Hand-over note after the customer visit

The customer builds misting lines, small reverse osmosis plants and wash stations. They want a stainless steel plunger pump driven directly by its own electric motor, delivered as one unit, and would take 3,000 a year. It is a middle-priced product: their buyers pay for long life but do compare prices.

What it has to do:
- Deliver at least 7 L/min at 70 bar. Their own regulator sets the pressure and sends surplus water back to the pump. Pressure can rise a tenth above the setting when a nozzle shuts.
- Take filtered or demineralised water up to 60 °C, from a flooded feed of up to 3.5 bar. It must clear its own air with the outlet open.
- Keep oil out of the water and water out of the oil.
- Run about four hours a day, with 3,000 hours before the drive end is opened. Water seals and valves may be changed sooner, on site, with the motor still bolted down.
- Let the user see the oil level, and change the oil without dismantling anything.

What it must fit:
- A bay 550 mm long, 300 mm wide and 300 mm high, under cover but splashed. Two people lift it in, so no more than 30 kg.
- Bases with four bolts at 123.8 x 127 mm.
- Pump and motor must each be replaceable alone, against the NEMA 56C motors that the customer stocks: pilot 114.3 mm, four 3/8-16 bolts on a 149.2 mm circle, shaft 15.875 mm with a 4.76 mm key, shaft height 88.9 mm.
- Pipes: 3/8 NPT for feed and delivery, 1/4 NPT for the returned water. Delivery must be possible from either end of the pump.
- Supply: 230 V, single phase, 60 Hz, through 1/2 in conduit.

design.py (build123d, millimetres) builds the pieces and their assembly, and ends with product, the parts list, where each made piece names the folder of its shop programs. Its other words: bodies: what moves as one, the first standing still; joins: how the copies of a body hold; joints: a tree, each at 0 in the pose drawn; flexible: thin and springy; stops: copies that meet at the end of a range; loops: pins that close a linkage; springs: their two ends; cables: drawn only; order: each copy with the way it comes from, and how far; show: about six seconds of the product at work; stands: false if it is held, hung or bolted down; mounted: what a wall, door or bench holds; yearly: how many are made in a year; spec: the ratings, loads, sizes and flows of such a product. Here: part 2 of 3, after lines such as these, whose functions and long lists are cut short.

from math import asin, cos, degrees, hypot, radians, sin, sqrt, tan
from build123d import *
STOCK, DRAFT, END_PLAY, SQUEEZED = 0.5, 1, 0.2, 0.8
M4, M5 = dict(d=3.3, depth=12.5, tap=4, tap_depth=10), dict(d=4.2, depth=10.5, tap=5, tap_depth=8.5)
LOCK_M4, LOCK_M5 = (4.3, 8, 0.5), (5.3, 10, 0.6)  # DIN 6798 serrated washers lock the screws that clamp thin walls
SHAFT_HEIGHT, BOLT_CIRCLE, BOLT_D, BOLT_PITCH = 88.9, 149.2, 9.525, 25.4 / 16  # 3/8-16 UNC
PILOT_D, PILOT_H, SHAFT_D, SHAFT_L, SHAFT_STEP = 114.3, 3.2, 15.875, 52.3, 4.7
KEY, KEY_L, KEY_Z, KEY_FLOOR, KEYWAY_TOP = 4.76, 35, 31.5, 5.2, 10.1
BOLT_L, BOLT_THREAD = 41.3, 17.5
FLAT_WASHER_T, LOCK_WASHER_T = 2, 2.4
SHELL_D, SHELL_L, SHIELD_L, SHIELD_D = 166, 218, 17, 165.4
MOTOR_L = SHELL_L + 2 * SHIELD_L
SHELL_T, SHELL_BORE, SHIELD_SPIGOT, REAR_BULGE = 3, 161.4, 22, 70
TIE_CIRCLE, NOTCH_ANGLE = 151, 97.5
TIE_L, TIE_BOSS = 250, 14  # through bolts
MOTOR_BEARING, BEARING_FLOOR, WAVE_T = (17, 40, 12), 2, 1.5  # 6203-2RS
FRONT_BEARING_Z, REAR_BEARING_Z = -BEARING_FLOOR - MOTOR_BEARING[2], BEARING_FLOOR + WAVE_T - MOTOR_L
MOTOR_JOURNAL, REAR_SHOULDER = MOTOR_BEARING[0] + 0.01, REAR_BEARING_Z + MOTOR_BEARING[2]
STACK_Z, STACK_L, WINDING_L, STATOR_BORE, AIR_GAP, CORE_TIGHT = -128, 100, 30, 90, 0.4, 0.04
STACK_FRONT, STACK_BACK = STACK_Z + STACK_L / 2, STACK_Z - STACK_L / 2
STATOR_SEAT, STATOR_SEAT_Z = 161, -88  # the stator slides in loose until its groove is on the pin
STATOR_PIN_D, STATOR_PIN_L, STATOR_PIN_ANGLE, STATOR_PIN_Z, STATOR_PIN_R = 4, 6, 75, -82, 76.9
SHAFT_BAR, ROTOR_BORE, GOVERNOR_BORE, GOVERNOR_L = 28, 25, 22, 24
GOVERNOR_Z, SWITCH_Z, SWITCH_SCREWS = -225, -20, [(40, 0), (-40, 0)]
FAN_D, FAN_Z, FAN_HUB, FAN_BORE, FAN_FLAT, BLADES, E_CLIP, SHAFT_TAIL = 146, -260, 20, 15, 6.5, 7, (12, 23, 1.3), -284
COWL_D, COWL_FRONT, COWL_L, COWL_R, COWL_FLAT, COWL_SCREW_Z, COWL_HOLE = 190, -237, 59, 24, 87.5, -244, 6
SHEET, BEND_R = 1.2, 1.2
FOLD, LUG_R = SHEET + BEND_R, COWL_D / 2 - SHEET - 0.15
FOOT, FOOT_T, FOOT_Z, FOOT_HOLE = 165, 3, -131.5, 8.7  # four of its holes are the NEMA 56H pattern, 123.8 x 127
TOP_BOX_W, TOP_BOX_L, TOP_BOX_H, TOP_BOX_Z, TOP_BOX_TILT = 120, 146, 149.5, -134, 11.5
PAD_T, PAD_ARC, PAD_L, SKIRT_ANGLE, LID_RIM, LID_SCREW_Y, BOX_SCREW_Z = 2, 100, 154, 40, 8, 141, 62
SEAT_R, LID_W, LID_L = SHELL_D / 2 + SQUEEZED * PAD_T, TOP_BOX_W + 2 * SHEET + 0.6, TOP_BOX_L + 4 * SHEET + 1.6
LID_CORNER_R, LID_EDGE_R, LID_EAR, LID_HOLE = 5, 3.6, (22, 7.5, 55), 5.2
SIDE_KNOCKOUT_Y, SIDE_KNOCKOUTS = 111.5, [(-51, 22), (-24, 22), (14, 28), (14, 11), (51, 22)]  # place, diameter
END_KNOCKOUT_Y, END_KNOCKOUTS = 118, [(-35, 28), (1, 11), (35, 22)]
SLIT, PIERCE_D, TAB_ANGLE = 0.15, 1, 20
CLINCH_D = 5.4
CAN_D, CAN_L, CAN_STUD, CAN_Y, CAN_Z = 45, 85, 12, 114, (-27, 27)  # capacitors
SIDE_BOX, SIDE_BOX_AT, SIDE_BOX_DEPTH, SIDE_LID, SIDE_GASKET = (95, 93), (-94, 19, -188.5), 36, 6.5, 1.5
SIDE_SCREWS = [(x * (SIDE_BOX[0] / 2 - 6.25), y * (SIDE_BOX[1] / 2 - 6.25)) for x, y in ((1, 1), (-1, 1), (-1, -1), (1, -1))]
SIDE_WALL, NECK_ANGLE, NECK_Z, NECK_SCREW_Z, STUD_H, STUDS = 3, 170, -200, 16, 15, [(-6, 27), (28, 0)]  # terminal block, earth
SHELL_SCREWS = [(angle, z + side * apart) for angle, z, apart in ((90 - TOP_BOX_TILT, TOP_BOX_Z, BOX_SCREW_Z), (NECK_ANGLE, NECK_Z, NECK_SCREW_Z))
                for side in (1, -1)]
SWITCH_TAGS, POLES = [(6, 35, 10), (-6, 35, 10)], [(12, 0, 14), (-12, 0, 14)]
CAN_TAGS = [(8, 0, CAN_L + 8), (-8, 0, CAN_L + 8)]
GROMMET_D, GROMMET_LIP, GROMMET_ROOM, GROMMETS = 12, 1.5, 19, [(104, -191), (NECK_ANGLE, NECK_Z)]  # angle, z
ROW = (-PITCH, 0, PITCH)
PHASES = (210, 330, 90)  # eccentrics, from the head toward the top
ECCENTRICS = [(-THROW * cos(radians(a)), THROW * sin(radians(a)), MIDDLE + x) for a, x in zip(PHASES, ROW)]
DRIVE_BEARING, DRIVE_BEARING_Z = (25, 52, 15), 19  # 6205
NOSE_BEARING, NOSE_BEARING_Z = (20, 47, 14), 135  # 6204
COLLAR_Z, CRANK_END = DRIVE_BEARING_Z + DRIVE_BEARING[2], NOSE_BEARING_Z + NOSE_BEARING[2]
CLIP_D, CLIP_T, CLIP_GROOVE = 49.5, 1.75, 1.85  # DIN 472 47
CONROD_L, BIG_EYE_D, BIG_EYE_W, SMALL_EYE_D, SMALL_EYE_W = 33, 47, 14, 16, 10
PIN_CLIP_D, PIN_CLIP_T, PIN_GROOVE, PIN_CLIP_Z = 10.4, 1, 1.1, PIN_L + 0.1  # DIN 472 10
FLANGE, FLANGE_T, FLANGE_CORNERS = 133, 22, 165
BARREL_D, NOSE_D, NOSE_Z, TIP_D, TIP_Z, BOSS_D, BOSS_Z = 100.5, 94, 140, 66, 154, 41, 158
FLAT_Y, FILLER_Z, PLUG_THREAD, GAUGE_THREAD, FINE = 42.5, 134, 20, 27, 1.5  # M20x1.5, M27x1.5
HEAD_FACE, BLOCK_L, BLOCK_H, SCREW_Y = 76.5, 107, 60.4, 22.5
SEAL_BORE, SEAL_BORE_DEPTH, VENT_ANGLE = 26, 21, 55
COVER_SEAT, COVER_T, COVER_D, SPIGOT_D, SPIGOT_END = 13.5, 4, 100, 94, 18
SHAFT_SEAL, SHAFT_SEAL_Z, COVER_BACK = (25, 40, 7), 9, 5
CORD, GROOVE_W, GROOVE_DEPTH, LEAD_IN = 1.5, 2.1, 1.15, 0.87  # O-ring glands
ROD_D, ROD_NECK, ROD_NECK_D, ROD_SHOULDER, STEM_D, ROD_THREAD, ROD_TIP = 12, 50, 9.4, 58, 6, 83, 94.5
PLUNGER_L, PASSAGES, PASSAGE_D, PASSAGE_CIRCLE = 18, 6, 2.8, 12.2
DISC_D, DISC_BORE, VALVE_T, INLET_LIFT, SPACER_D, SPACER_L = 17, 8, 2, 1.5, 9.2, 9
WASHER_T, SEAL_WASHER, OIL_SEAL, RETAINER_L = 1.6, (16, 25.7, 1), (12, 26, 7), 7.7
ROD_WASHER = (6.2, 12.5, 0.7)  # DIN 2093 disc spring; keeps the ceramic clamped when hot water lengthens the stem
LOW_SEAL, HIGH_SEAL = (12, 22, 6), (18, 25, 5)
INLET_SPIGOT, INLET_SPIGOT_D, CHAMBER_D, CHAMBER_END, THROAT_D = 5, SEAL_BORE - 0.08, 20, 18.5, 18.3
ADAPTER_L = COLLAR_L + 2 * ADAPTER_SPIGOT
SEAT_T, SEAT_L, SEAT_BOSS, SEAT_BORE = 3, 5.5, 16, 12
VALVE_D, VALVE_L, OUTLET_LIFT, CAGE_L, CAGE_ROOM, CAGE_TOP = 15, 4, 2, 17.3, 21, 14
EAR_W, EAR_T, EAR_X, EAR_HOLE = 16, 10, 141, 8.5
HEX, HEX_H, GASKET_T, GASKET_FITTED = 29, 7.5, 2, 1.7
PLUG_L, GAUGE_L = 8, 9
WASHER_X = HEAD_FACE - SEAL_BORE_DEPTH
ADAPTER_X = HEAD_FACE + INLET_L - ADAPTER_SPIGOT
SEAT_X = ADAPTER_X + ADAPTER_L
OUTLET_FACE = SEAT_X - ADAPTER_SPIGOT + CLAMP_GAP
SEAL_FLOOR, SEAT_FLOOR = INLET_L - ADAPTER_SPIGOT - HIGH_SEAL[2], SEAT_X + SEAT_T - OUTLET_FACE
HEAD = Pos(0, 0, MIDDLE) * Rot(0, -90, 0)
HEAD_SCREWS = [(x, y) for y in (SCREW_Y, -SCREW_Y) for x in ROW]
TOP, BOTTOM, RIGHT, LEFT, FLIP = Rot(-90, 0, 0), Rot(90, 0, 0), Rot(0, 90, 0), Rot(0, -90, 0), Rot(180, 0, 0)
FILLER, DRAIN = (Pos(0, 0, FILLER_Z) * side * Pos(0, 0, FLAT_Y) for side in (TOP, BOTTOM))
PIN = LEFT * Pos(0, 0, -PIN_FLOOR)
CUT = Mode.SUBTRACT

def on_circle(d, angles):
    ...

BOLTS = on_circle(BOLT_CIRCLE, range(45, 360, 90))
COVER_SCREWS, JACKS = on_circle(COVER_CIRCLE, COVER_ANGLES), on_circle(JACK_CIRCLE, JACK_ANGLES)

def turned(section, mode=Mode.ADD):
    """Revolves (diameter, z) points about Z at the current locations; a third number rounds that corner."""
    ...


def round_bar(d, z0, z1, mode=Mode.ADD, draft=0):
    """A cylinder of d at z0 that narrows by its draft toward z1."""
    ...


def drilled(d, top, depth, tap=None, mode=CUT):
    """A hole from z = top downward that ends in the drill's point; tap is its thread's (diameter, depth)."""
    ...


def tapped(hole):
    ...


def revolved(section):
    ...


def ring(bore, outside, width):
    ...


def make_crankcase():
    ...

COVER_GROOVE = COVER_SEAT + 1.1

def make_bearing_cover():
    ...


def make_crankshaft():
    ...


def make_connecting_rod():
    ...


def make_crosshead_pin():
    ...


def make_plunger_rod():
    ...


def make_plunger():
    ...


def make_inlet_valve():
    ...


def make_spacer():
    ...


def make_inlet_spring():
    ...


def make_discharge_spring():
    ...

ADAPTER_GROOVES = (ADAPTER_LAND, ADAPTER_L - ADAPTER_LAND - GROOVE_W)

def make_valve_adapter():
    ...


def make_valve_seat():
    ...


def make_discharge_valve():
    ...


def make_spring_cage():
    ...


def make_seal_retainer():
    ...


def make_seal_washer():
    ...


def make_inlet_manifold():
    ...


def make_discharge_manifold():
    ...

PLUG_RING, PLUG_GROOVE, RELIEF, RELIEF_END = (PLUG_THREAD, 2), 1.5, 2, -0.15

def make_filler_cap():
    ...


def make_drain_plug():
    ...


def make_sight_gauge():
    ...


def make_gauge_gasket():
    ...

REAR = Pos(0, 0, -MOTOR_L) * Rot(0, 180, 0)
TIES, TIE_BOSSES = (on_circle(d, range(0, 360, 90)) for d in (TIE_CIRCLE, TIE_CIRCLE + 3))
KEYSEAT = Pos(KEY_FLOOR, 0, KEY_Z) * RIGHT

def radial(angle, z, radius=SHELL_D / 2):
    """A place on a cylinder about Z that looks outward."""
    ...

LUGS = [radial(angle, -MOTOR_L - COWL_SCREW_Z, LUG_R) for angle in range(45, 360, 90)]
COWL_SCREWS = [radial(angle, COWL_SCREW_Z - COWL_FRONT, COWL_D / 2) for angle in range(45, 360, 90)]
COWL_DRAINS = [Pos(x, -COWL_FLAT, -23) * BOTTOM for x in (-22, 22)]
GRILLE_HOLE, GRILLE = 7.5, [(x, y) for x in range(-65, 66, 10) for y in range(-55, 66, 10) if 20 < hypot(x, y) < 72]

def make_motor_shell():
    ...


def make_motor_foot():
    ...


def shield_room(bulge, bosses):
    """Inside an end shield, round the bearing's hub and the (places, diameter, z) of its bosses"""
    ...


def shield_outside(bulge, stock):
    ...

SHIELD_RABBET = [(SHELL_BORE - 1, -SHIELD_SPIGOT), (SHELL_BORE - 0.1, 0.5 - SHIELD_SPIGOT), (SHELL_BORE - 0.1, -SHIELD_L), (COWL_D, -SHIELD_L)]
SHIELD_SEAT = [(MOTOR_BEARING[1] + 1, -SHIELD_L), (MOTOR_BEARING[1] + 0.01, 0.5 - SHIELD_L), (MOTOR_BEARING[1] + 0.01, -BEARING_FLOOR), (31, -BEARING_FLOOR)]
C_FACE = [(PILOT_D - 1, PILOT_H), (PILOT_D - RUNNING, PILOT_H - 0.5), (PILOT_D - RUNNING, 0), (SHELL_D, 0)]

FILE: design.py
NOTCH, DIMPLE = on_circle(174, [NOTCH_ANGLE]), on_circle(160, [280.5])
DRIVE_BOSSES, REAR_BOSSES = [(BOLTS, 17, -SHIELD_SPIGOT), (NOTCH, 27, -13)], [(SWITCH_SCREWS, 8, SWITCH_Z)]

def shield_fits():
    """Cuts an end shield's spigot and bearing seat."""
    turned([*SHIELD_RABBET, (COWL_D, -SHIELD_SPIGOT)], CUT)
    turned([*SHIELD_SEAT, (31, -SHIELD_L)], CUT)


def drive_shield_casting():
    with BuildPart() as shield:
        add(shield_outside(PILOT_D, STOCK))
        add(shield_room(PILOT_D, DRIVE_BOSSES), mode=CUT)
        for places, d, z in ((BOLTS, 7.4, -17), (TIES, 3.7, -10), (NOTCH, 21, -9)):
            with Locations(*places):
                round_bar(d, STOCK, z, CUT, 1.5)
    return shield.part


def make_drive_shield():
    with BuildPart() as shield:
        add(drive_shield_casting())
        shield_fits()
        turned([(0, PILOT_H), *C_FACE, (SHELL_D, 5), (0, 5)], CUT)
        with Locations(*BOLTS):
            drilled(8, 0, SHIELD_SPIGOT, (BOLT_D, BOLT_THREAD))
        with Locations(*TIES):
            round_bar(5, -TIE_BOSS, 0, CUT)
        with Locations(*DIMPLE):
            drilled(2.5, 0, 1)
    return shield.part


def rear_shield_casting():
    with BuildPart() as shield:
        with BuildSketch(Plane.XY.offset(-SHIELD_L - STOCK)), PolarLocations(COWL_D / 2, 4, 45):
            Rectangle(16, 9, align=(Align.MAX, Align.CENTER))  # lugs for the fan cover
        extrude(amount=15, taper=1.5)
        round_bar(2 * LUG_R + 0.3, -SHIELD_L - STOCK, 0, Mode.INTERSECT, DRAFT)
        add(shield_outside(REAR_BULGE, 0))
        add(shield_room(REAR_BULGE, REAR_BOSSES), mode=CUT)
        with Locations(*TIES):
            round_bar(5, 0, -TIE_BOSS, CUT, 1.5)
    return shield.part


def make_rear_shield():
    with BuildPart() as shield:
        add(rear_shield_casting())
        shield_fits()
        with Locations(*TIES):
            round_bar(5.5, -TIE_BOSS, 0, CUT)
        with Locations(*[Pos(x, y, SWITCH_Z) * FLIP for x, y in SWITCH_SCREWS]):
            tapped(M4)
        with Locations(*LUGS):
            tapped(M5)
    return shield.part


SHAFT_NOSE = [(SHAFT_D - 1, SHAFT_L), (SHAFT_D, SHAFT_L - 0.5), (SHAFT_D, SHAFT_STEP), (MOTOR_JOURNAL, SHAFT_STEP - 1)]
FAN_SEAT = [(FAN_BORE - 1, SHAFT_TAIL), (FAN_BORE - 0.05, SHAFT_TAIL + 0.5), (FAN_BORE - 0.05, FAN_Z)]
CLIP_Z = [FAN_Z - FAN_HUB - END_PLAY - z for z in (E_CLIP[2] + 0.05, 0)]


def press_seat(bore, pilot, start, shoulder):
    """Section from a loose pilot up a lead-in, and along the seat to its shoulder."""
    return [(bore - 0.3, pilot), (bore - 0.3, start - 1), (bore + CORE_TIGHT, start), (bore + CORE_TIGHT, shoulder, 0.4)]


GOVERNOR_SEAT = press_seat(GOVERNOR_BORE, REAR_SHOULDER, GOVERNOR_Z, GOVERNOR_Z + GOVERNOR_L)
ROTOR_SEAT = press_seat(ROTOR_BORE, GOVERNOR_Z + GOVERNOR_L, STACK_BACK, STACK_FRONT)
FRONT_SHOULDER = [(22, FRONT_BEARING_Z), (SHAFT_BAR, FRONT_BEARING_Z - 3)]


def make_motor_shaft():
    key = make_key()
    with BuildPart() as shaft:
        turned([(0, SHAFT_TAIL), *FAN_SEAT, (MOTOR_JOURNAL, FAN_Z), (MOTOR_JOURNAL, REAR_SHOULDER, 0.4), *GOVERNOR_SEAT, *ROTOR_SEAT,
                (SHAFT_BAR, STACK_FRONT), *FRONT_SHOULDER[::-1], (MOTOR_JOURNAL, FRONT_BEARING_Z, 0.4), *SHAFT_NOSE[::-1], (0, SHAFT_L)])
        add([KEYSEAT * key, Pos(0, 0, CLIP_Z[0]) * ring(E_CLIP[0], FAN_BORE, CLIP_Z[1] - CLIP_Z[0])], mode=CUT)
        with Locations((FAN_FLAT, 0, FAN_Z)):
            Box(5, FAN_BORE, 30, align=(Align.MIN, Align.CENTER, Align.MAX), mode=CUT)
    return shaft.part


def fan_bore():
    with BuildPart() as bore:
        with BuildSketch():
            Circle(FAN_BORE / 2 + 0.18)
            split(bisect_by=Plane.YZ.offset(FAN_FLAT + 0.2), keep=Keep.BOTTOM)
        extrude(amount=FAN_HUB, taper=0.5)
    return bore.part


def make_fan():
    with BuildPart() as fan:
        round_bar(FAN_D, 0, 2.5, draft=DRAFT)
        round_bar(FAN_BORE + 6, 0, FAN_HUB, draft=DRAFT)
        with BuildSketch(Plane.XY.offset(2.5)), PolarLocations(FAN_D / 2 - 26, BLADES):
            SlotOverall(49, 2.2)
        extrude(amount=22, taper=0.75)
        add(fan_bore(), mode=CUT)
    return fan.part


def cowl_form(inset, rim=0):
    with BuildPart() as form:
        with BuildSketch(Plane.XY.offset(rim)):
            Circle(COWL_D / 2 - inset)
            split(bisect_by=Plane.XZ.offset(COWL_FLAT - inset), keep=Keep.BOTTOM)
            fillet(vertices().group_by(Axis.Y)[0], 30 - inset)
        extrude(amount=inset - COWL_L - rim)
        fillet(edges().group_by(Axis.Z)[0], COWL_R - inset)
    return form.part


def make_fan_cover():
    with BuildPart() as cowl:
        add(cowl_form(0))
        add(cowl_form(SHEET), mode=CUT)
        with BuildSketch(Plane.XY.offset(-COWL_L)), Locations(*GRILLE):
            Rectangle(GRILLE_HOLE, GRILLE_HOLE)
        extrude(amount=2 * SHEET, mode=CUT)
        with Locations(*COWL_SCREWS, *COWL_DRAINS):
            round_bar(COWL_HOLE, -3, 1, CUT)
    return cowl.part


# ---------------------------------------------------------------- capacitor box
# A sheet is (sketch, flap, ...) and a flap is (place, width, angle, sheet): its sketch starts at y = 0, where the bend ends.

TOP_BOX = Pos(0, 0, TOP_BOX_Z) * Rot(0, 0, -TOP_BOX_TILT)
SKIRT_Y = (SEAT_R + FOLD - (TOP_BOX_W / 2 + BEND_R) * cos(radians(SKIRT_ANGLE))) / sin(radians(SKIRT_ANGLE))
WALL_H, WALL_Y = TOP_BOX_H - FOLD - SKIRT_Y, (TOP_BOX_H - FOLD + SKIRT_Y) / 2
ROOT = (Align.CENTER, Align.MIN)

def folded(sketch, *flaps):
    walls = [folded(*flap[3]) for flap in flaps]
    with BuildPart() as sheet:
        extrude(sketch, SHEET, (0, 0, 1))
        for (place, width, angle, _), wall in zip(flaps, walls):
            hinge = Axis((0, 0, FOLD), (1, 0, 0)) if angle > 0 else Axis((0, 0, -BEND_R), (-1, 0, 0))
            with BuildPart(mode=Mode.PRIVATE) as flap:
                with BuildSketch(Plane.XZ):
                    Rectangle(width, SHEET, align=ROOT)
                revolve(axis=hinge, revolution_arc=abs(angle))
                add(wall.rotate(hinge, abs(angle)))
            add(place * flap.part)
    return sheet.part


def edge_at(x, y, facing):
    return Pos(x, y) * Rot(0, 0, facing - 90)


def skirt():
    """The slotted flange that lies on the gasket; the box drains past its ends."""
    width = TOP_BOX_L - 22
    with BuildSketch() as tabs:
        Rectangle(width, 16, align=ROOT)
        fillet(vertices().group_by(Axis.Y)[-1], 9)
        with Locations((0, 16)), GridLocations(38, 0, 3, 1):
            SlotOverall(25, 6, rotation=90, mode=CUT)
        fillet(vertices().group_by(Axis.Y)[-1].sort_by(Axis.X)[1:-1], 3)
    return edge_at(0, SKIRT_Y, 270), width, -SKIRT_ANGLE, [tabs.sketch]


def knockouts(row, y, way):
    """Cuts a row of knockouts: two slits each, which start in the holes that the laser pierces."""
    for x, d in row:
        with BuildSketch() as slit:
            with BuildLine():
                arc = CenterArc((0, 0), d / 2, 90 + TAB_ANGLE / 2, 180 - TAB_ANGLE)
            SlotArc(arc, SLIT)
            with Locations(arc @ 0):
                Circle(PIERCE_D / 2)
        with Locations((way * x, y)), PolarLocations(0, 2):
            add(slit.sketch, mode=CUT)


def end_wall(side):
    """An end of the box, which stands on the shell's curve and is screwed down by a tab."""
    half, tab = TOP_BOX_W / 2 - FOLD, SEAT_R + FOLD
    axis = Pos(side * WALL_Y, half) * Rot(0, 0, side * 90)
    with BuildSketch() as wall:
        with Locations((0, SKIRT_Y)):
            Rectangle(2 * half, WALL_H + BEND_R, align=ROOT)
        Circle(SEAT_R, mode=CUT)
        Rectangle(27, tab + 1.5, align=ROOT, mode=CUT)
        with Locations((0, tab)):
            Rectangle(24, 2, align=ROOT)
        knockouts(END_KNOCKOUTS, END_KNOCKOUT_Y, side)
    with BuildSketch() as foot:
        Rectangle(24, 16, align=ROOT)
        with Locations((0, TOP_BOX_L / 2 - FOLD - BOX_SCREW_Z)):
            Circle(3, mode=CUT)
    return axis * wall.sketch, (axis * edge_at(0, tab, 270), 24, 90, [foot.sketch])


def box_sheet():
    half = TOP_BOX_L / 2 - FOLD
    with BuildSketch() as wall:
        with Locations((0, WALL_Y)):
            Rectangle(2 * half, WALL_H)
        with Locations((0, LID_SCREW_Y)):
            Circle(CLINCH_D / 2, mode=CUT)
        knockouts(SIDE_KNOCKOUTS, SIDE_KNOCKOUT_Y, -1)
    return wall.sketch, skirt(), *[(edge_at(side * half, WALL_Y, 90 - side * 90), WALL_H, 90, end_wall(side)) for side in (1, -1)]


def back_sheet():
    half = TOP_BOX_L / 2 - BEND_R
    with BuildSketch() as wall:
        with Locations((0, WALL_Y)):
            Rectangle(2 * half, WALL_H)
        with Locations((0, LID_SCREW_Y)):
            Circle(CLINCH_D / 2, mode=CUT)
        with Locations(*[(z, CAN_Y) for z in CAN_Z]):
            Circle(4.25, mode=CUT)
    with BuildSketch() as lap:
        Rectangle(WALL_H - 7, 8, align=ROOT)
    return wall.sketch, skirt(), *[(edge_at(side * half, WALL_Y + 3.5, 90 - side * 90), WALL_H - 7, 90, [lap.sketch]) for side in (1, -1)]


def make_capacitor_box():
    return folded(*box_sheet())


def make_box_back():
    return folded(*back_sheet())


LID_HOLES = [Pos(0, 0, TOP_BOX_H - LID_SCREW_Y) * side * Pos(0, 0, LID_W / 2) for side in (LEFT, RIGHT)]


def lid_form(inset, rim):
    with BuildPart() as form:
        with BuildSketch(Plane.XY.offset(inset)):
            RectangleRounded(LID_W - 2 * inset, LID_L - 2 * inset, LID_CORNER_R - inset)
        extrude(amount=rim - inset)
        fillet(edges().group_by(Axis.Z)[0], LID_EDGE_R - inset)
    return form.part


def make_box_lid():
    with BuildPart() as lid:
        add(lid_form(0, LID_RIM))
        with BuildSketch(Plane.YZ), Locations((0, LID_RIM)):  # ears
            Trapezoid(*LID_EAR, align=ROOT)
            fillet(vertices().group_by(Axis.Y)[-1], 5)
        extrude(amount=LID_W / 2, both=True)
        add(lid_form(SHEET, 30), mode=CUT)
        with Locations(*LID_HOLES):
            round_bar(LID_HOLE, -3, 1, CUT)
    return lid.part


PAD_HOLES = [(angle + TOP_BOX_TILT, z - TOP_BOX_Z, d) for (angle, z), d in zip([*SHELL_SCREWS[:2], GROMMETS[0]], (13.5, 13.5, GROMMET_ROOM))]


def make_box_gasket():
    with BuildPart() as pad:
        with BuildSketch(Plane.XZ.rotated((0, 0, 90 - PAD_ARC / 2))), Locations((SHELL_D / 2 + PAD_T / 2, 0)):
            Rectangle(PAD_T, PAD_L)
        revolve(revolution_arc=PAD_ARC)
        for angle, z, d in PAD_HOLES:
            with Locations(radial(angle, z)):
                round_bar(d, -2, 3, CUT)
    return pad.part


# ---------------------------------------------------------------- terminal box

SIDE = Pos(SIDE_BOX_AT) * LEFT
CONDUIT, CONDUIT_D = Pos(0, -SIDE_BOX[1] / 2, 19) * BOTTOM, 22  # entry for 1/2 in conduit
NECK_AT = (NECK_Z - SIDE_BOX_AT[2], -9)
NECK_HOLES = [(SIDE.inverse() * radial(*hole), d) for hole, d in zip([GROMMETS[1], *SHELL_SCREWS[2:]], (11, 5.5, 5.5))]


def side_outline():
    with BuildSketch() as outline:
        RectangleRounded(*SIDE_BOX, 4)
    return outline.sketch


def side_opening():
    with BuildSketch() as opening:
        RectangleRounded(SIDE_BOX[0] - 2 * SIDE_WALL, SIDE_BOX[1] - 2 * SIDE_WALL, 4)
        with Locations(*SIDE_SCREWS):
            Circle(4.5, mode=CUT)
        fillet(vertices(), 2.5)
    return opening.sketch


def side_box_form(rim, inset):
    """The box with the neck that stands on the shell, or the room inside them."""
    with BuildPart() as form:
        with BuildSketch(Plane.XY.offset(SIDE_BOX_DEPTH)):
            add(rim)
        extrude(amount=inset - SIDE_BOX_DEPTH, taper=1.5)
        with BuildSketch(Plane.XY.offset(inset)), Locations(NECK_AT):
            RectangleRounded(52 - 2 * inset, 44 - 2 * inset, 8 - inset)
        extrude(amount=-25, taper=2)
        with Locations(SIDE.inverse()):
            round_bar(SHELL_D + 2 * inset, -MOTOR_L, 0, CUT)
        fillet(form.edges(Select.NEW), 1)
        fillet(edges().filter_by(Plane.XY).filter_by_position(Axis.Z, inset - 0.1, inset + 0.1), 1)
    return form.part


def side_box_room():
    form = side_box_form(side_opening(), SIDE_WALL)
    with BuildPart() as room:
        add(form)
        with Locations(*STUDS):
            round_bar(8, STUD_H, 0, CUT, -3)
        fillet(room.edges(Select.NEW), 1)
        for places, top in ((SIDE_SCREWS, SIDE_BOX_DEPTH), (STUDS, STUD_H)):
            with Locations(*places):
                round_bar(2.9, top, top - 8, draft=1.5)
    return room.part


def terminal_box_casting():
    form, room = side_box_form(side_outline(), 0), side_box_room()
    with BuildPart() as box:
        add(form)
        add(room, mode=CUT)
        with Locations(*SIDE_SCREWS):
            round_bar(6, 0, 19, CUT, 1.5)
        with Locations(NECK_HOLES[0][0]):
            round_bar(GROMMET_ROOM, -1, SQUEEZED * GROMMET_LIP, CUT, 15)  # seals on the grommet's lip
    return box.part


def make_terminal_box():
    with BuildPart() as box:
        add(terminal_box_casting())
        with Locations(*[(*p, SIDE_BOX_DEPTH) for p in SIDE_SCREWS], *[(*p, STUD_H) for p in STUDS]):
            tapped(M4)
        for place, d in [(CONDUIT * FLIP, CONDUIT_D), *NECK_HOLES]:
            with Locations(place):
                round_bar(d, -1, 6, CUT)
    return box.part


def lid_room():
    opening = side_opening()
    with BuildPart() as room:
        extrude(opening, SIDE_LID - 2.2, taper=5)
        fillet(edges().group_by(Axis.Z)[-1], 0.8)
        with Locations(*SIDE_SCREWS):
            round_bar(4.5, SIDE_LID, 0, draft=-2)
    return room.part


def make_terminal_lid():
    outline, room = side_outline(), lid_room()
    with BuildPart() as lid:
        extrude(outline, SIDE_LID, taper=5)
        with BuildSketch(Plane.XY.offset(SIDE_LID)):
            Rectangle(SIDE_BOX[0] - 8, SIDE_BOX[1] - 8)
            with Locations(*SIDE_SCREWS):
                Circle(9, mode=CUT)
        extrude(amount=0.8, taper=10)
        add(room, mode=CUT)
    return lid.part


def terminal_gasket_outline():
    opening = side_opening()
    with BuildSketch() as outline:
        RectangleRounded(SIDE_BOX[0] - 1, SIDE_BOX[1] - 1, 3.5)
        add(opening, mode=CUT)
        with Locations(*SIDE_SCREWS):
            Circle(2.25, mode=CUT)
    return outline.sketch


def make_terminal_gasket():
    outline = terminal_gasket_outline()
    with BuildPart() as gasket:
        extrude(outline, SIDE_GASKET)
    return gasket.part


# ---------------------------------------------------------------- bought electrical parts

def make_stator():
    half, outside = STACK_L / 2, STATOR_SEAT + 2 * CORE_TIGHT
    with BuildPart() as stator:
        turned([(STATOR_BORE, 0), (outside, 0), (outside, half), (140, half), (140, half + WINDING_L, 9),
                (96, half + WINDING_L, 9), (96, half), (STATOR_BORE, half)])
        mirror(about=Plane.XY)
        with Locations(*TIES):
            Hole(3.25)
        with Locations(radial(STATOR_PIN_ANGLE, 0, STATOR_PIN_R - 0.4)):  # groove for the pin
            Box(STACK_L, STATOR_PIN_D + 0.2, STATOR_PIN_L, align=(Align.CENTER, Align.CENTER, Align.MIN), mode=CUT)
    return stator.part


def make_cage_rotor():
    half, outside = STACK_L / 2, STATOR_BORE - 2 * AIR_GAP
    with BuildPart() as rotor:
        turned([(ROTOR_BORE, 0), (outside, 0), (outside, half), (86, half), (84, half + 12), (58, half + 12), (56, half),
                (ROTOR_BORE + 1, half), (ROTOR_BORE, half - 0.5)])
        mirror(about=Plane.XY)
    return rotor.part


def make_governor():
    return revolved([(GOVERNOR_BORE, 0), (54, 0), (54, 2), (32, 2), (32, 9), (64, 9), (64, GOVERNOR_L),
                     (GOVERNOR_BORE + 1, GOVERNOR_L), (GOVERNOR_BORE, GOVERNOR_L - 0.5)])


def make_start_switch():
    with BuildPart() as switch:
        turned([(44, 0), (92, 0), (92, 3), (52, 3), (52, 7), (44, 7)])
        with Locations(*SWITCH_SCREWS):
            Hole(2.25)
        with Locations(*SWITCH_TAGS):
            Box(6.3, 0.8, 7, align=(Align.CENTER, Align.CENTER, Align.MAX))
    return switch.part


def make_capacitor():
    with BuildPart() as can:
        turned([(0, -CAN_STUD), (8, -CAN_STUD), (8, 0), (CAN_D, 0, 1), (CAN_D, CAN_L, 1), (0, CAN_L)])
        with Locations(*CAN_TAGS):
            Box(0.8, 6.3, 8, align=(Align.CENTER, Align.CENTER, Align.MAX))
    return can.part


def make_terminal_block():
    with BuildPart() as block:
        Box(36, 20, 8, align=(Align.CENTER, Align.CENTER, Align.MIN))
        Hole(2.25)
        with Locations(*POLES):
            Box(10, 16, 6, align=(Align.CENTER, Align.CENTER, Align.MAX))
    return block.part


def make_earth_lug():
    with BuildPart() as lug:
        with BuildSketch():
            SlotCenterPoint((-4, 0), (0, 0), 8)
            Circle(2.15, mode=CUT)
        extrude(amount=0.8)
        with Locations(Pos(0, 0, 2.4) * LEFT):
            round_bar(4.5, 6, 12)
    return lug.part


def make_conduit_plug():
    return revolved([(0, 1), (25, 1, 1), (25, -0.4), (CONDUIT_D, -0.4), (CONDUIT_D, -3.5), (CONDUIT_D + 1.6, -3.5), (CONDUIT_D, -6), (17, -6), (17, -1), (0, -1)])


def make_grommet():
    return revolved([(8, -5), (GROMMET_D, -5), (13.6, -3.3), (GROMMET_D, -3.3), (GROMMET_D, 0), (16, 0), (16, GROMMET_LIP, 1), (8, GROMMET_LIP, 1)])


# ---------------------------------------------------------------- standard parts

def make_key():
    with BuildPart() as key:
        with BuildSketch():
            SlotOverall(KEY_L, KEY)
        extrude(amount=KEY)
    return key.part


def make_pan_screw(d, length):
    head, height = {4: (8, 3.1), 5: (9.5, 3.7)}[d]
    with BuildPart() as screw:
        turned([(0, -length), (d, -length), (d, 0), (head, 0), (head, height, 2), (0, height)])
        with Locations((0, 0, height)), PolarLocations(0, 2, 45, 180):
            Box(head / 2, 1.1, 3, mode=CUT)
    return screw.part


def make_e_clip():
    with BuildPart() as clip:
        add(ring(*E_CLIP))
        Box(E_CLIP[1], 10, 5, align=(Align.MIN, Align.CENTER, Align.CENTER), mode=CUT)
    return clip.part


def make_bearing(bore, outside, width):
    def race(play):
        return [(bore + 8.6 + play - dip, width * at) for dip, at in ((0, 1), (0, 0.7), (3, 0.5), (0, 0.3), (0, 0))]
    return revolved([(bore, 0, 1), (bore, width, 1), *race(0)]), revolved([(outside, 0, 1), (outside, width, 1), *race(0.04)])


def make_lip_seal(shaft, outside, width):
    """A cup whose lip, at z = width, presses on the shaft."""
    wall = (outside - shaft) / 3
    return revolved([(shaft + 0.3, 0), (outside, 0), (outside + 0.3, width - 1), (outside, width), (outside - wall, width), (outside - wall, width / 2),
                     (shaft + wall, width / 2), (shaft + wall, width - 0.3), (shaft + 0.3, width - 0.3), (shaft - 0.4, width - 1)])


def make_o_ring(bore, cord):
    with BuildPart() as o_ring:
        Torus((bore + cord) / 2, cord / 2)
    return o_ring.part


def make_circlip(d, thickness, beam, lug, angle):
    lugs = on_circle(d - lug - 0.4, (angle, -angle))
    with BuildPart() as clip:
        with BuildSketch():
            Circle(d / 2)
            with Locations((beam / 4, 0)):
                Circle(d / 2 - 0.75 * beam, mode=CUT)
            Rectangle(d, 2 * lugs[0][1], align=(Align.MIN, Align.CENTER), mode=CUT)
            with Locations(*lugs):
                Circle(lug / 2)
                Circle(lug / 5, mode=CUT)
        extrude(amount=thickness)
    return clip.part


def hexagon(across, height):
    with BuildPart() as head:
        with BuildSketch():
            RegularPolygon(across / 2, 6, major_radius=False)
        extrude(amount=height)
        turned([(0, 0), (1.2 * across, 0), (1.2 * across, height - 0.07 * across), (0.95 * across, height), (0, height)], Mode.INTERSECT)
    return head.part


def make_hex_bolt(d, length, across, height):
    with BuildPart() as bolt:
        add(hexagon(across, height))
        round_bar(d, -length, 0)
    return bolt.part


def make_lock_nut(d):
    across, height, top = {6: (10, 5.2, 7), 8: (13, 6.8, 9.2)}[d]
    with BuildPart() as nut:
        add(hexagon(across, height))
        turned([(0, height), (0.94 * across, height), (0.8 * across, top), (0, top)])
        Hole(d / 2)
    return nut.part


def make_clinch_nut():
    return revolved([(4, -0.9), (CLINCH_D, -0.9), (CLINCH_D, 0), (7.9, 0), (7.9, 2), (4, 2)])


def make_stator_pin():
    return revolved([(0, 0), (3.2, 0), (STATOR_PIN_D, 0.4), (STATOR_PIN_D, STATOR_PIN_L - 0.4), (3.2, STATOR_PIN_L), (0, STATOR_PIN_L)])


def make_head_screw():
    with BuildPart() as screw:
        turned([(0, -80), (6.8, -80), (8, -79.4), (8, 0), (13, 0), (13, 8, 0.8), (0, 8)])
        with BuildSketch(Plane.XY.offset(8)):
            RegularPolygon(3, 6, major_radius=False, rotation=30)
        extrude(amount=-4.4, mode=CUT)
    return screw.part


def make_lock_washer():
    with BuildPart() as washer:
        add(ring(9.8, 17.3, LOCK_WASHER_T))
        Box(10, 0.8, 10, align=(Align.MIN, Align.CENTER, Align.CENTER), mode=CUT)
    return washer.part


# ---------------------------------------------------------------- places in the product

PUMP = Pos(0, 0, SHAFT_HEIGHT) * Rot(90, 0, 0)
PINS = [sqrt(CONROD_L**2 - y**2) - x for x, y, _ in ECCENTRICS]
VALVE_AT = ROD_SHOULDER + PLUNGER_L
SWITCH, BOX_BACK = Pos(0, 0, -MOTOR_L - SWITCH_Z), TOP_BOX * Pos(TOP_BOX_W / 2, 0) * LEFT
CANS = [BOX_BACK * Pos(z, CAN_Y, SHEET) for z in CAN_Z]
BLOCK, EARTH = (SIDE * Pos(x, y, STUD_H) for x, y in STUDS)
SIDE_LID_AT = SIDE * Pos(0, 0, SIDE_BOX_DEPTH + SQUEEZED * SIDE_GASKET)
COWL_SEATS = [PUMP * Pos(0, 0, COWL_FRONT) * p for p in COWL_SCREWS]
BOX_SEATS = [PUMP * radial(*p, SEAT_R + SHEET) for p in SHELL_SCREWS[:2]]
NECK_SEATS = [PUMP * radial(*p, SHELL_D / 2 + SIDE_WALL) for p in SHELL_SCREWS[2:]]


def on_shaft(z):
    return PUMP * Pos(0, 0, z)


def on_lines(z):
    """The three places z out from the shaft's axis."""
    return [PUMP * HEAD * Pos(x, 0, z) for x in ROW]


def on_rods(z):
    """The three places z out from the crosshead pins."""
    return [line * Pos(0, 0, pin) for line, pin in zip(on_lines(z), PINS)]


def on_bolts(z):
    return [PUMP * Pos(x, y, z) * Rot(0, 0, 22) for x, y in BOLTS]


def on_ears(z):
    return [PUMP * Pos(x, y, z) * FLIP for x, y in COVER_SCREWS]


def on_box_sides(x):
    return [PUMP * TOP_BOX * Pos(0, LID_SCREW_Y) * side * Pos(0, 0, x) for side in (LEFT, RIGHT)]


def on_washers(washer, seats):
    return [seat * Pos(0, 0, washer[2]) for seat in seats]


def copies(piece, places):
    return [place * piece for place in places]


if __name__ == "__main__":
    drive_inner, drive_outer = make_bearing(*DRIVE_BEARING)
    nose_inner, nose_outer = make_bearing(*NOSE_BEARING)
    motor_inner, motor_outer = make_bearing(*MOTOR_BEARING)
    oil_seal_end = WASHER_X + SEAL_WASHER[2] + OIL_SEAL[2]
    assembly = Compound(children=[
        PUMP * make_motor_shell(),  # Motor shell-1
        PUMP * Pos(0, -SHAFT_HEIGHT, FOOT_Z) * TOP * make_motor_foot(),  # Motor foot-1
        PUMP * make_drive_shield(),  # Drive shield-1
        PUMP * REAR * make_rear_shield(),  # Rear shield-1
        *copies(make_hex_bolt(5, TIE_L, 8, 3.5), [PUMP * REAR * Pos(p) for p in TIES]),  # Through bolt
        on_shaft(STACK_Z) * make_stator(),  # Stator-1
        PUMP * radial(STATOR_PIN_ANGLE, STATOR_PIN_Z, STATOR_PIN_R) * make_stator_pin(),  # Stator pin-1
        on_shaft(STACK_Z) * make_cage_rotor(),  # Cage rotor-1
        PUMP * make_motor_shaft(),  # Motor shaft-1
        *copies(motor_inner, [on_shaft(FRONT_BEARING_Z), on_shaft(REAR_BEARING_Z)]),  # Motor bearing inner
        *copies(motor_outer, [on_shaft(FRONT_BEARING_Z), on_shaft(REAR_BEARING_Z)]),  # Motor bearing outer
        on_shaft(REAR_BEARING_Z - WAVE_T) * ring(33, 39.7, WAVE_T),  # Wave washer-1
        on_shaft(GOVERNOR_Z) * make_governor(),  # Governor-1
        PUMP * SWITCH * make_start_switch(),  # Start switch-1
        *copies(make_pan_screw(4, 10), [PUMP * SWITCH * Pos(x, y, 3) for x, y in SWITCH_SCREWS]),  # Switch screw
        on_shaft(FAN_Z) * FLIP * make_fan(),  # Fan-1
        on_shaft(CLIP_Z[1]) * FLIP * make_e_clip(),  # Fan clip-1
        on_shaft(COWL_FRONT) * make_fan_cover(),  # Fan cover-1
        *copies(ring(*LOCK_M5), COWL_SEATS),  # Fan cover lock washer

        *copies(make_pan_screw(5, 8), on_washers(LOCK_M5, COWL_SEATS)),  # Fan cover screw
        *copies(make_grommet(), [PUMP * radial(*p) for p in GROMMETS]),  # Grommet
        PUMP * TOP_BOX * make_box_gasket(),  # Box gasket-1
        PUMP * TOP_BOX * Pos(-TOP_BOX_W / 2, 0) * RIGHT * make_capacitor_box(),  # Capacitor box-1
        PUMP * BOX_BACK * make_box_back(),  # Box back-1
        *copies(make_clinch_nut(), [p * FLIP for p in on_box_sides(TOP_BOX_W / 2 - SHEET)]),  # Clinch nut
        *copies(ring(6.4, 12, WASHER_T), [PUMP * radial(*p) for p in SHELL_SCREWS[:2]]),  # Box spacer
        *copies(ring(*LOCK_M5), BOX_SEATS),  # Box lock washer
        *copies(make_pan_screw(5, 8), on_washers(LOCK_M5, BOX_SEATS)),  # Box screw
        PUMP * CANS[0] * make_capacitor(),  # Start capacitor-1
        PUMP * CANS[1] * make_capacitor(),  # Run capacitor-1
        *copies(make_lock_nut(8), [PUMP * p * Pos(0, 0, -SHEET) * FLIP for p in CANS]),  # Capacitor nut
        PUMP * TOP_BOX * Pos(0, TOP_BOX_H) * BOTTOM * make_box_lid(),  # Box lid-1
        *copies(ring(*LOCK_M4), on_box_sides(LID_W / 2)),  # Box lid lock washer
        *copies(make_pan_screw(4, 6), on_washers(LOCK_M4, on_box_sides(LID_W / 2))),  # Box lid screw
        PUMP * SIDE * make_terminal_box(),  # Terminal box-1
        *copies(ring(*LOCK_M5), NECK_SEATS),  # Neck lock washer
        *copies(make_pan_screw(5, 8), on_washers(LOCK_M5, NECK_SEATS)),  # Neck screw
        PUMP * BLOCK * make_terminal_block(),  # Terminal block-1
        PUMP * BLOCK * Pos(0, 0, 8) * make_pan_screw(4, 16),  # Block screw-1
        PUMP * EARTH * ring(*LOCK_M4),  # Earth washer-1
        PUMP * EARTH * Pos(0, 0, 0.5) * make_earth_lug(),  # Earth lug-1
        PUMP * EARTH * Pos(0, 0, 1.3) * make_pan_screw(4, 8),  # Earth screw-1
        PUMP * SIDE * CONDUIT * make_conduit_plug(),  # Conduit plug-1
        PUMP * SIDE * Pos(0, 0, SIDE_BOX_DEPTH) * make_terminal_gasket(),  # Terminal gasket-1
        PUMP * SIDE_LID_AT * make_terminal_lid(),  # Terminal lid-1
        *copies(make_pan_screw(4, 16), [PUMP * SIDE_LID_AT * Pos(x, y, SIDE_LID) for x, y in SIDE_SCREWS]),  # Terminal lid screw
        PUMP * KEYSEAT * make_key(),  # Key-1
        PUMP * make_crankcase(),  # Crankcase-1
        PUMP * make_bearing_cover(),  # Bearing cover-1
        PUMP * make_crankshaft(),  # Crankshaft-1
        on_shaft(DRIVE_BEARING_Z) * drive_inner,  # Drive bearing inner-1
        on_shaft(DRIVE_BEARING_Z) * drive_outer,  # Drive bearing outer-1
        on_shaft(NOSE_BEARING_Z) * nose_inner,  # Nose bearing inner-1
        on_shaft(NOSE_BEARING_Z) * nose_outer,  # Nose bearing outer-1
        on_shaft(NOSE_BEARING_Z - CLIP_T) * make_circlip(CLIP_D, CLIP_T, 4.4, 6, 22),  # Retaining ring-1
        on_shaft(SHAFT_SEAL_Z) * make_lip_seal(*SHAFT_SEAL),  # Crankshaft seal-1
        on_shaft(COVER_GROOVE + GROOVE_W / 2) * make_o_ring(91, CORD),  # Cover O-ring-1
        *copies(ring(6.4, 12, WASHER_T), on_ears(COVER_SEAT - COVER_T)),  # Cover washer
        *copies(make_hex_bolt(6, 14, 10, 4), on_ears(COVER_SEAT - COVER_T - WASHER_T)),  # Cover screw
        *copies(make_connecting_rod(), [PUMP * Pos(e) * Rot(0, 0, degrees(asin(e[1] / CONROD_L))) for e in ECCENTRICS]),  # Connecting rod
        *copies(make_crosshead_pin(), [p * PIN for p in on_rods(0)]),  # Crosshead pin
        *copies(make_circlip(PIN_CLIP_D, PIN_CLIP_T, 1.4, 3, 45), [p * PIN * Pos(0, 0, PIN_CLIP_Z) for p in on_rods(0)]),  # Pin clip
        *copies(make_plunger_rod(), on_rods(0)),  # Plunger rod
        *copies(make_plunger(), on_rods(ROD_SHOULDER)),  # Plunger
        *copies(make_inlet_valve(), on_rods(VALVE_AT)),  # Inlet valve
        *copies(make_spacer(), on_rods(VALVE_AT)),  # Spacer
        *copies(make_inlet_spring(), on_rods(VALVE_AT + VALVE_T)),  # Inlet spring
        *copies(ring(*ROD_WASHER), on_rods(VALVE_AT + SPACER_L)),  # Rod washer
        *copies(make_lock_nut(STEM_D), on_rods(VALVE_AT + SPACER_L + ROD_WASHER[2])),  # Rod nut
        *copies(make_seal_washer(), on_lines(WASHER_X)),  # Seal washer
        *copies(make_lip_seal(*OIL_SEAL), [p * FLIP for p in on_lines(oil_seal_end)]),  # Rod oil seal
        *copies(make_seal_retainer(), [p * Rot(0, 0, VENT_ANGLE) * FLIP for p in on_lines(oil_seal_end + RETAINER_L)]),  # Seal retainer
        *copies(make_lip_seal(*LOW_SEAL), on_lines(HEAD_FACE - INLET_SPIGOT)),  # Low-pressure seal
        *copies(make_lip_seal(*HIGH_SEAL), on_lines(HEAD_FACE + SEAL_FLOOR)),  # High-pressure seal
        on_lines(HEAD_FACE)[1] * make_inlet_manifold(),  # Inlet manifold-1
        *copies(make_valve_adapter(), on_lines(ADAPTER_X)),  # Valve adapter
        *copies(make_o_ring(22, CORD), [p for z in ADAPTER_GROOVES for p in on_lines(ADAPTER_X + z + GROOVE_W / 2)]),  # Adapter O-ring
        *copies(make_valve_seat(), on_lines(SEAT_X)),  # Valve seat
        *copies(make_discharge_valve(), on_lines(SEAT_X + SEAT_L)),  # Discharge valve
        *copies(make_discharge_spring(), on_lines(SEAT_X + SEAT_L + VALVE_T)),  # Discharge spring
        *copies(make_spring_cage(), on_lines(SEAT_X + SEAT_T + END_PLAY)),  # Spring cage
        on_lines(OUTLET_FACE)[1] * make_discharge_manifold(),  # Discharge manifold-1
        *copies(make_head_screw(), [PUMP * HEAD * Pos(x, y, EAR_X) for x, y in HEAD_SCREWS]),  # Head screw
        PUMP * FILLER * Rot(0, 0, -6) * make_filler_cap(),  # Filler cap-1
        PUMP * DRAIN * Rot(0, 0, -14) * make_drain_plug(),  # Drain plug-1
        *copies(make_o_ring(*PLUG_RING), [PUMP * p * Pos(0, 0, PLUG_GROOVE / 2) for p in (FILLER, DRAIN)]),  # Plug O-ring
        on_shaft(BOSS_Z) * make_gauge_gasket(),  # Gauge gasket-1
        on_shaft(BOSS_Z + GASKET_FITTED) * Rot(0, 0, 22) * make_sight_gauge(),  # Sight gauge-1
        *copies(ring(10.3, 20.6, FLAT_WASHER_T), on_bolts(FLANGE_T)),  # Flat washer
        *copies(make_lock_washer(), on_bolts(FLANGE_T + FLAT_WASHER_T)),  # Lock washer
        *copies(make_hex_bolt(BOLT_D, BOLT_L, 14.3, 6), on_bolts(FLANGE_T + FLAT_WASHER_T + LOCK_WASHER_T)),  # Flange bolt
    ])


def made(name, material, finish, **more):
    return {name: {"folder": name.lower().replace(" ", "_"), "material": material, "finish": finish, **more}}


def seal(kind, sizes):
    return {"bought": f"{kind} {' x '.join(map(str, sizes))} NBR", "material": "rubber NBR", "finish": "black rubber"}


def serrated(d, finish):  # drawn with its teeth pressed flat
    return {"bought": f"serrated lock washer DIN 6798 M{d}", "material": "spring steel", "finish": finish}


def thread(male, d, pitch, place, z0, z1):
    return {"male": male, "d": d, "pitch": pitch, "from": (place * Pos(0, 0, z0)).position, "to": (place * Pos(0, 0, z1)).position}


def put(name, way, travel, numbers=(1,)):
    return {"put": [f"{name}-{n}" for n in numbers], "from": way, "travel": travel}


def outward(place):
    return (PUMP * place).z_axis.direction


def lead(colour, *places):
    at = [(PUMP * p).position for p in places]
    ways = [(b - a).normalized() for a, b in zip([at[0], *at], [*at[1:], at[-1]])]
    return {"d": 2.4, "finish": f"{colour} plastic", "through": [["frame", p, way] for p, way in zip(at, ways)]}


def from_winding(grommet, angle, start=70):
    """A lead's way from the stator's winding out through a grommet."""
    return [radial(*GROMMETS[grommet], r) * Rot(0, 0, angle) * Pos(0, aside) for r, aside in ((start, 8), (80, 2), (86, 2), (92, 3))]


def from_switch(tag, *angles):
    """A lead's slack, by which it is plugged on before the rear shield closes."""
    return [SWITCH * Pos(SWITCH_TAGS[tag]), *[radial(angle, -217, r) for angle, r in zip(angles, (46, 58, 68))]]


def onto(place, tag):
    return [place * Pos(tag) * Pos(0, 0, z) for z in (6, 0)]


def lifts(inlet, outlet, numbers=(1, 2, 3)):
    return {f"{valve} valve {n}": lift for n in numbers for valve, lift in (("inlet", inlet), ("discharge", outlet))}


def pumping(angle):
    """The crank at this angle, and each valve lifted by its plunger's flow."""
    pose = {"crank": angle}
    for n, phase in enumerate(PHASES, 1):
        flow = round(sin(radians(phase - angle)), 2)
        pose |= lifts(INLET_LIFT * max(0, -flow), OUTLET_LIFT * max(0, flow), [n])
    return pose


TWO, THREE, FOUR, SIX = (1, 2), (1, 2, 3), (1, 2, 3, 4), (1, 2, 3, 4, 5, 6)
OUT, IN, BACK, FRONT, UP, DOWN = [-1, 0, 0], [1, 0, 0], [0, 1, 0], [0, -1, 0], [0, 0, 1], [0, 0, -1]
ABOVE, ACROSS, ASIDE = outward(TOP_BOX * TOP), outward(BOX_BACK), outward(radial(NECK_ANGLE, 0))
GREY, DC01, A380 = "#77797c paint", "steel DC01", "aluminium A380"
S316, CAST_316, BRIGHT = "stainless steel 316", "#85878a matt stainless steel", "stainless steel"
ON_MOTOR_SHAFT = ["Cage rotor-1", "Governor-1", "Motor bearing inner-1", "Motor bearing inner-2"]
SEALED_BEARING = {"bought": "sealed ball bearing 6203-2RS, greased for life", "material": "bearing steel 100Cr6", "finish": "steel"}
CHAMBER = (on_lines(ADAPTER_X + ADAPTER_L / 2)[0] * Pos(0, 7.5)).position
STUD = [thread(True, 8, 1.25, Pos(), 0, -CAN_STUD)]

product = {
    "name": "Direct-drive stainless triplex plunger pump with motor",
    "yearly": 3000,
    "pieces": {
        **made("Crankcase", A380, "#8e9094 paint", threads=[
            thread(False, GAUGE_THREAD, FINE, Pos(), BOSS_Z - LEAD_IN, CRANK_END + 3), *[thread(False, PLUG_THREAD, FINE, p, 0, -6) for p in (FILLER, DRAIN)]]),
        **made("Bearing cover", A380, "aluminium"),
        **made("Crankshaft", "alloy steel 42CrMo4", "steel"),
        **made("Connecting rod", A380, "aluminium"),
        **made("Crosshead pin", "alloy steel 42CrMo4", "steel"),
        **made("Plunger rod", S316, BRIGHT, threads=[thread(True, STEM_D, 1, Pos(), ROD_TIP, ROD_THREAD)]),
        **made("Inlet valve", S316, BRIGHT),
        **made("Spacer", S316, BRIGHT),
        **made("Inlet spring", S316, BRIGHT),
        **made("Discharge spring", S316, BRIGHT),
        **made("Seal washer", DC01, "zinc steel"),
        **made("Seal retainer", "acetal (POM)", "white plastic"),
        **made("Spring cage", "PPS-GF40", "black plastic"),
        **made("Inlet manifold", S316, CAST_316),
        **made("Discharge manifold", S316, CAST_316),
        **made("Valve adapter", S316, BRIGHT),
        **made("Valve seat", S316, BRIGHT),
        **made("Discharge valve", S316, BRIGHT),
        **made("Filler cap", "PA6-GF30", "#626467 plastic", threads=[thread(True, PLUG_THREAD, FINE, Pos(), 0, -PLUG_L)]),
        **made("Drain plug", "PA6-GF30", "#4f4f51 plastic", threads=[thread(True, PLUG_THREAD, FINE, Pos(), 0, -PLUG_L)]),
        **made("Sight gauge", "PC", "#46474a clear plastic", threads=[thread(True, GAUGE_THREAD, FINE, Pos(), 0, -GAUGE_L)]),
        **made("Gauge gasket", "rubber NBR", "black rubber"),
        **made("Motor shell", DC01, GREY),
        **made("Motor foot", DC01, GREY),
        **made("Drive shield", A380, GREY),
        **made("Rear shield", A380, GREY),
        **made("Motor shaft", "steel C45", "blackened steel"),
        **made("Fan", "PP", "black plastic"),
        **made("Fan cover", DC01, GREY),
        **made("Capacitor box", DC01, GREY),
        **made("Box back", DC01, GREY),
        **made("Box lid", DC01, GREY),
        **made("Box gasket", "rubber EPDM", "grey rubber"),
        **made("Terminal box", A380, GREY),
        **made("Terminal lid", A380, GREY),
        **made("Terminal gasket", "rubber EPDM", "grey rubber"),
        "Plunger": {"bought": "alumina ceramic plunger 18 x 18, ground and polished to size", "material": "ceramic", "finish": "white ceramic", "grams": 13},
        "Stator": {"bought": "wound stator of a frameless 4-pole capacitor motor, 230 V 1500 W 1725 rpm, with thermal overload",
                   "material": "steel", "finish": "copper", "grams": 10500},
        "Cage rotor": {"bought": "squirrel-cage rotor core 89.2 x 100", "material": "steel", "finish": "steel", "grams": 4200},
        "Governor": {"bought": "centrifugal flyweight governor, 1300 rpm", "material": "steel", "finish": "zinc steel", "grams": 90},
        "Start switch": {"bought": "stationary start switch 250 V 20 A", "material": "bakelite", "finish": "brown plastic"},
        "Start capacitor": {"bought": "start capacitor 200 uF 330 V, M8 stud", "finish": "black plastic", "grams": 150, "threads": STUD},
        "Run capacitor": {"bought": "run capacitor 40 uF 450 V, M8 stud", "finish": "white plastic", "grams": 150, "threads": STUD},
        "Terminal block": {"bought": "terminal block, 2 poles, 300 V 25 A", "material": "bakelite", "finish": "black plastic"},
        "Grommet": {"bought": "grommet 8 x 12", "material": "rubber EPDM", "finish": "black rubber"},
        "Motor bearing inner": SEALED_BEARING,
        "Motor bearing outer": SEALED_BEARING,
        "Wave washer": {"bought": "wave spring washer 33 x 39.7, free height 3", "material": "spring steel", "finish": "blackened steel"},
        "Fan clip": {"bought": "DIN6799 12"},
        "Earth washer": serrated(4, "zinc steel"),
        "Box lock washer": serrated(5, "zinc steel"),
        "Neck lock washer": serrated(5, "zinc steel"),
        "Fan cover lock washer": serrated(5, GREY),
        "Box lid lock washer": serrated(4, GREY),
        "Earth lug": {"bought": "crimp ring lug M4, 1.5 mm2", "material": "copper", "finish": "copper"},
        "Conduit plug": {"bought": "blind grommet 22", "material": "rubber EPDM", "finish": "grey rubber"},
        "Earth screw": {"bought": "ISO7045 M4x8", "finish": "zinc steel"},
        "Block screw": {"bought": "ISO7045 M4x16", "finish": "zinc steel"},
        "Switch screw": {"bought": "ISO7045 M4x10", "finish": "zinc steel"},
        "Box screw": {"bought": "ISO7045 M5x8", "finish": "zinc steel"},
        "Neck screw": {"bought": "ISO7045 M5x8", "finish": "zinc steel"},
        "Box spacer": {"bought": "ISO7089 M6", "finish": "zinc steel"},  # sets the gasket's squeeze and earths the box
        "Clinch nut": {"bought": "CLINCH M4", "finish": "zinc steel"},
        "Stator pin": {"bought": "ISO2338 4x6"},
        "Through bolt": {"bought": "hexagon motor through bolt M5 x 250", "material": "steel", "finish": "zinc steel",
                         "threads": [thread(True, 5, 0.8, Pos(), 25 - TIE_L, -TIE_L)]},
        "Fan cover screw": {"bought": "ISO7045 M5x8", "finish": GREY},
        "Box lid screw": {"bought": "ISO7045 M4x6", "finish": GREY},
        "Terminal lid screw": {"bought": "ISO7045 M4x16", "finish": GREY},
        "Capacitor nut": {"bought": "ISO7040 M8", "finish": "zinc steel"},
        "Key": {"bought": "parallel key 3/16 x 1-3/8 in", "material": "steel C45", "finish": "steel"},
        "Drive bearing inner": {"bought": "BEARING 6205"},
        "Drive bearing outer": {"bought": "BEARING 6205"},
        "Nose bearing inner": {"bought": "BEARING 6204"},
        "Nose bearing outer": {"bought": "BEARING 6204"},
        "Retaining ring": {"bought": "internal circlip DIN 472 47 x 1.75", "material": "spring steel", "finish": "blackened steel", "flexible": True},
        "Pin clip": {"bought": "internal circlip DIN 472 10 x 1", "material": "spring steel", "finish": "blackened steel", "flexible": True},
        "Crankshaft seal": seal("radial shaft lip seal", SHAFT_SEAL),
        "Rod oil seal": seal("oil lip seal", OIL_SEAL),
        "Low-pressure seal": seal("lip seal with stainless spring", LOW_SEAL),
        "High-pressure seal": seal("supported U-cup lip seal, 100 bar,", HIGH_SEAL),
        "Cover O-ring": {"bought": "ORING 91x1.5", "material": "rubber NBR"},
        "Adapter O-ring": {"bought": "ORING 22x1.5", "material": "rubber NBR"},
        "Plug O-ring": {"bought": "ORING 20x2", "material": "rubber NBR"},
        "Cover washer": {"bought": "ISO7089 M6", "material": "stainless steel 304", "finish": BRIGHT},
        "Cover screw": {"bought": "ISO4017 M6x14", "material": "stainless steel 304", "finish": BRIGHT},
        "Rod washer": {"bought": "conical spring washer DIN 2093 12.5 x 6.2 x 0.7, free height 0.95",
                       "material": "stainless spring steel 301", "finish": BRIGHT},  # drawn pressed flat
        "Rod nut": {"bought": "ISO7040 M6", "material": S316, "finish": BRIGHT},  # tightened to 3 N m
        "Head screw": {"bought": "ISO4762 M8x80", "material": "stainless steel 304", "finish": BRIGHT},  # tightened to 6.5 N m, 4 kN each
        "Flat washer": {"bought": "flat washer 3/8 SAE", "material": "steel", "finish": "zinc steel"},
        "Lock washer": {"bought": "split lock washer 3/8", "material": "spring steel", "finish": "zinc steel"},
        "Flange bolt": {"bought": "hexagon bolt 3/8-16 UNC x 1-5/8", "material": "steel", "finish": "zinc steel",
                        "threads": [thread(True, BOLT_D, BOLT_PITCH, Pos(), 0, -BOLT_L)]},
    },
    "bodies": {
        "frame": ["Motor foot-1", "Crankcase-1"],
        "crank": ["Crankshaft-1", "Key-1", "Drive bearing inner-1", "Nose bearing inner-1", "Motor shaft-1", "Fan-1", "Fan clip-1", *ON_MOTOR_SHAFT],
        **{f"rod {n}": [f"Connecting rod-{n}"] for n in THREE},
        **{f"plunger {n}": [f"{p}-{n}" for p in ("Plunger rod", "Crosshead pin", "Pin clip", "Plunger", "Spacer", "Inlet spring", "Rod washer", "Rod nut")]
           for n in THREE},
        **{f"inlet valve {n}": [f"Inlet valve-{n}"] for n in THREE},
        **{f"discharge valve {n}": [f"Discharge valve-{n}"] for n in THREE},
    },

    "joins": [  # the rotor is shrunk on, and screws without lock nut or lock washer are set with thread locker
        ["Motor foot-1", "Motor shell-1", "weld"], ["Box back-1", "Capacitor box-1", "weld"],  # MIG stitches; spot welds
        ["Clinch nut-1", "Capacitor box-1", "press"], ["Clinch nut-2", "Box back-1", "press"],
        ["Stator-1", "Motor shell-1", "press"], ["Stator pin-1", "Motor shell-1", "press"],
        *[[copy, "Motor shaft-1", "press"] for copy in ON_MOTOR_SHAFT],
        ["Drive bearing inner-1", "Crankshaft-1", "press"], ["Nose bearing inner-1", "Crankshaft-1", "press"],
        ["Crankshaft seal-1", "Bearing cover-1", "press"],
        *[[f"Valve seat-{n}", f"Valve adapter-{n}", "press"] for n in THREE],
        *[[f"Rod oil seal-{n}", "Crankcase-1", "press"] for n in THREE],
    ],
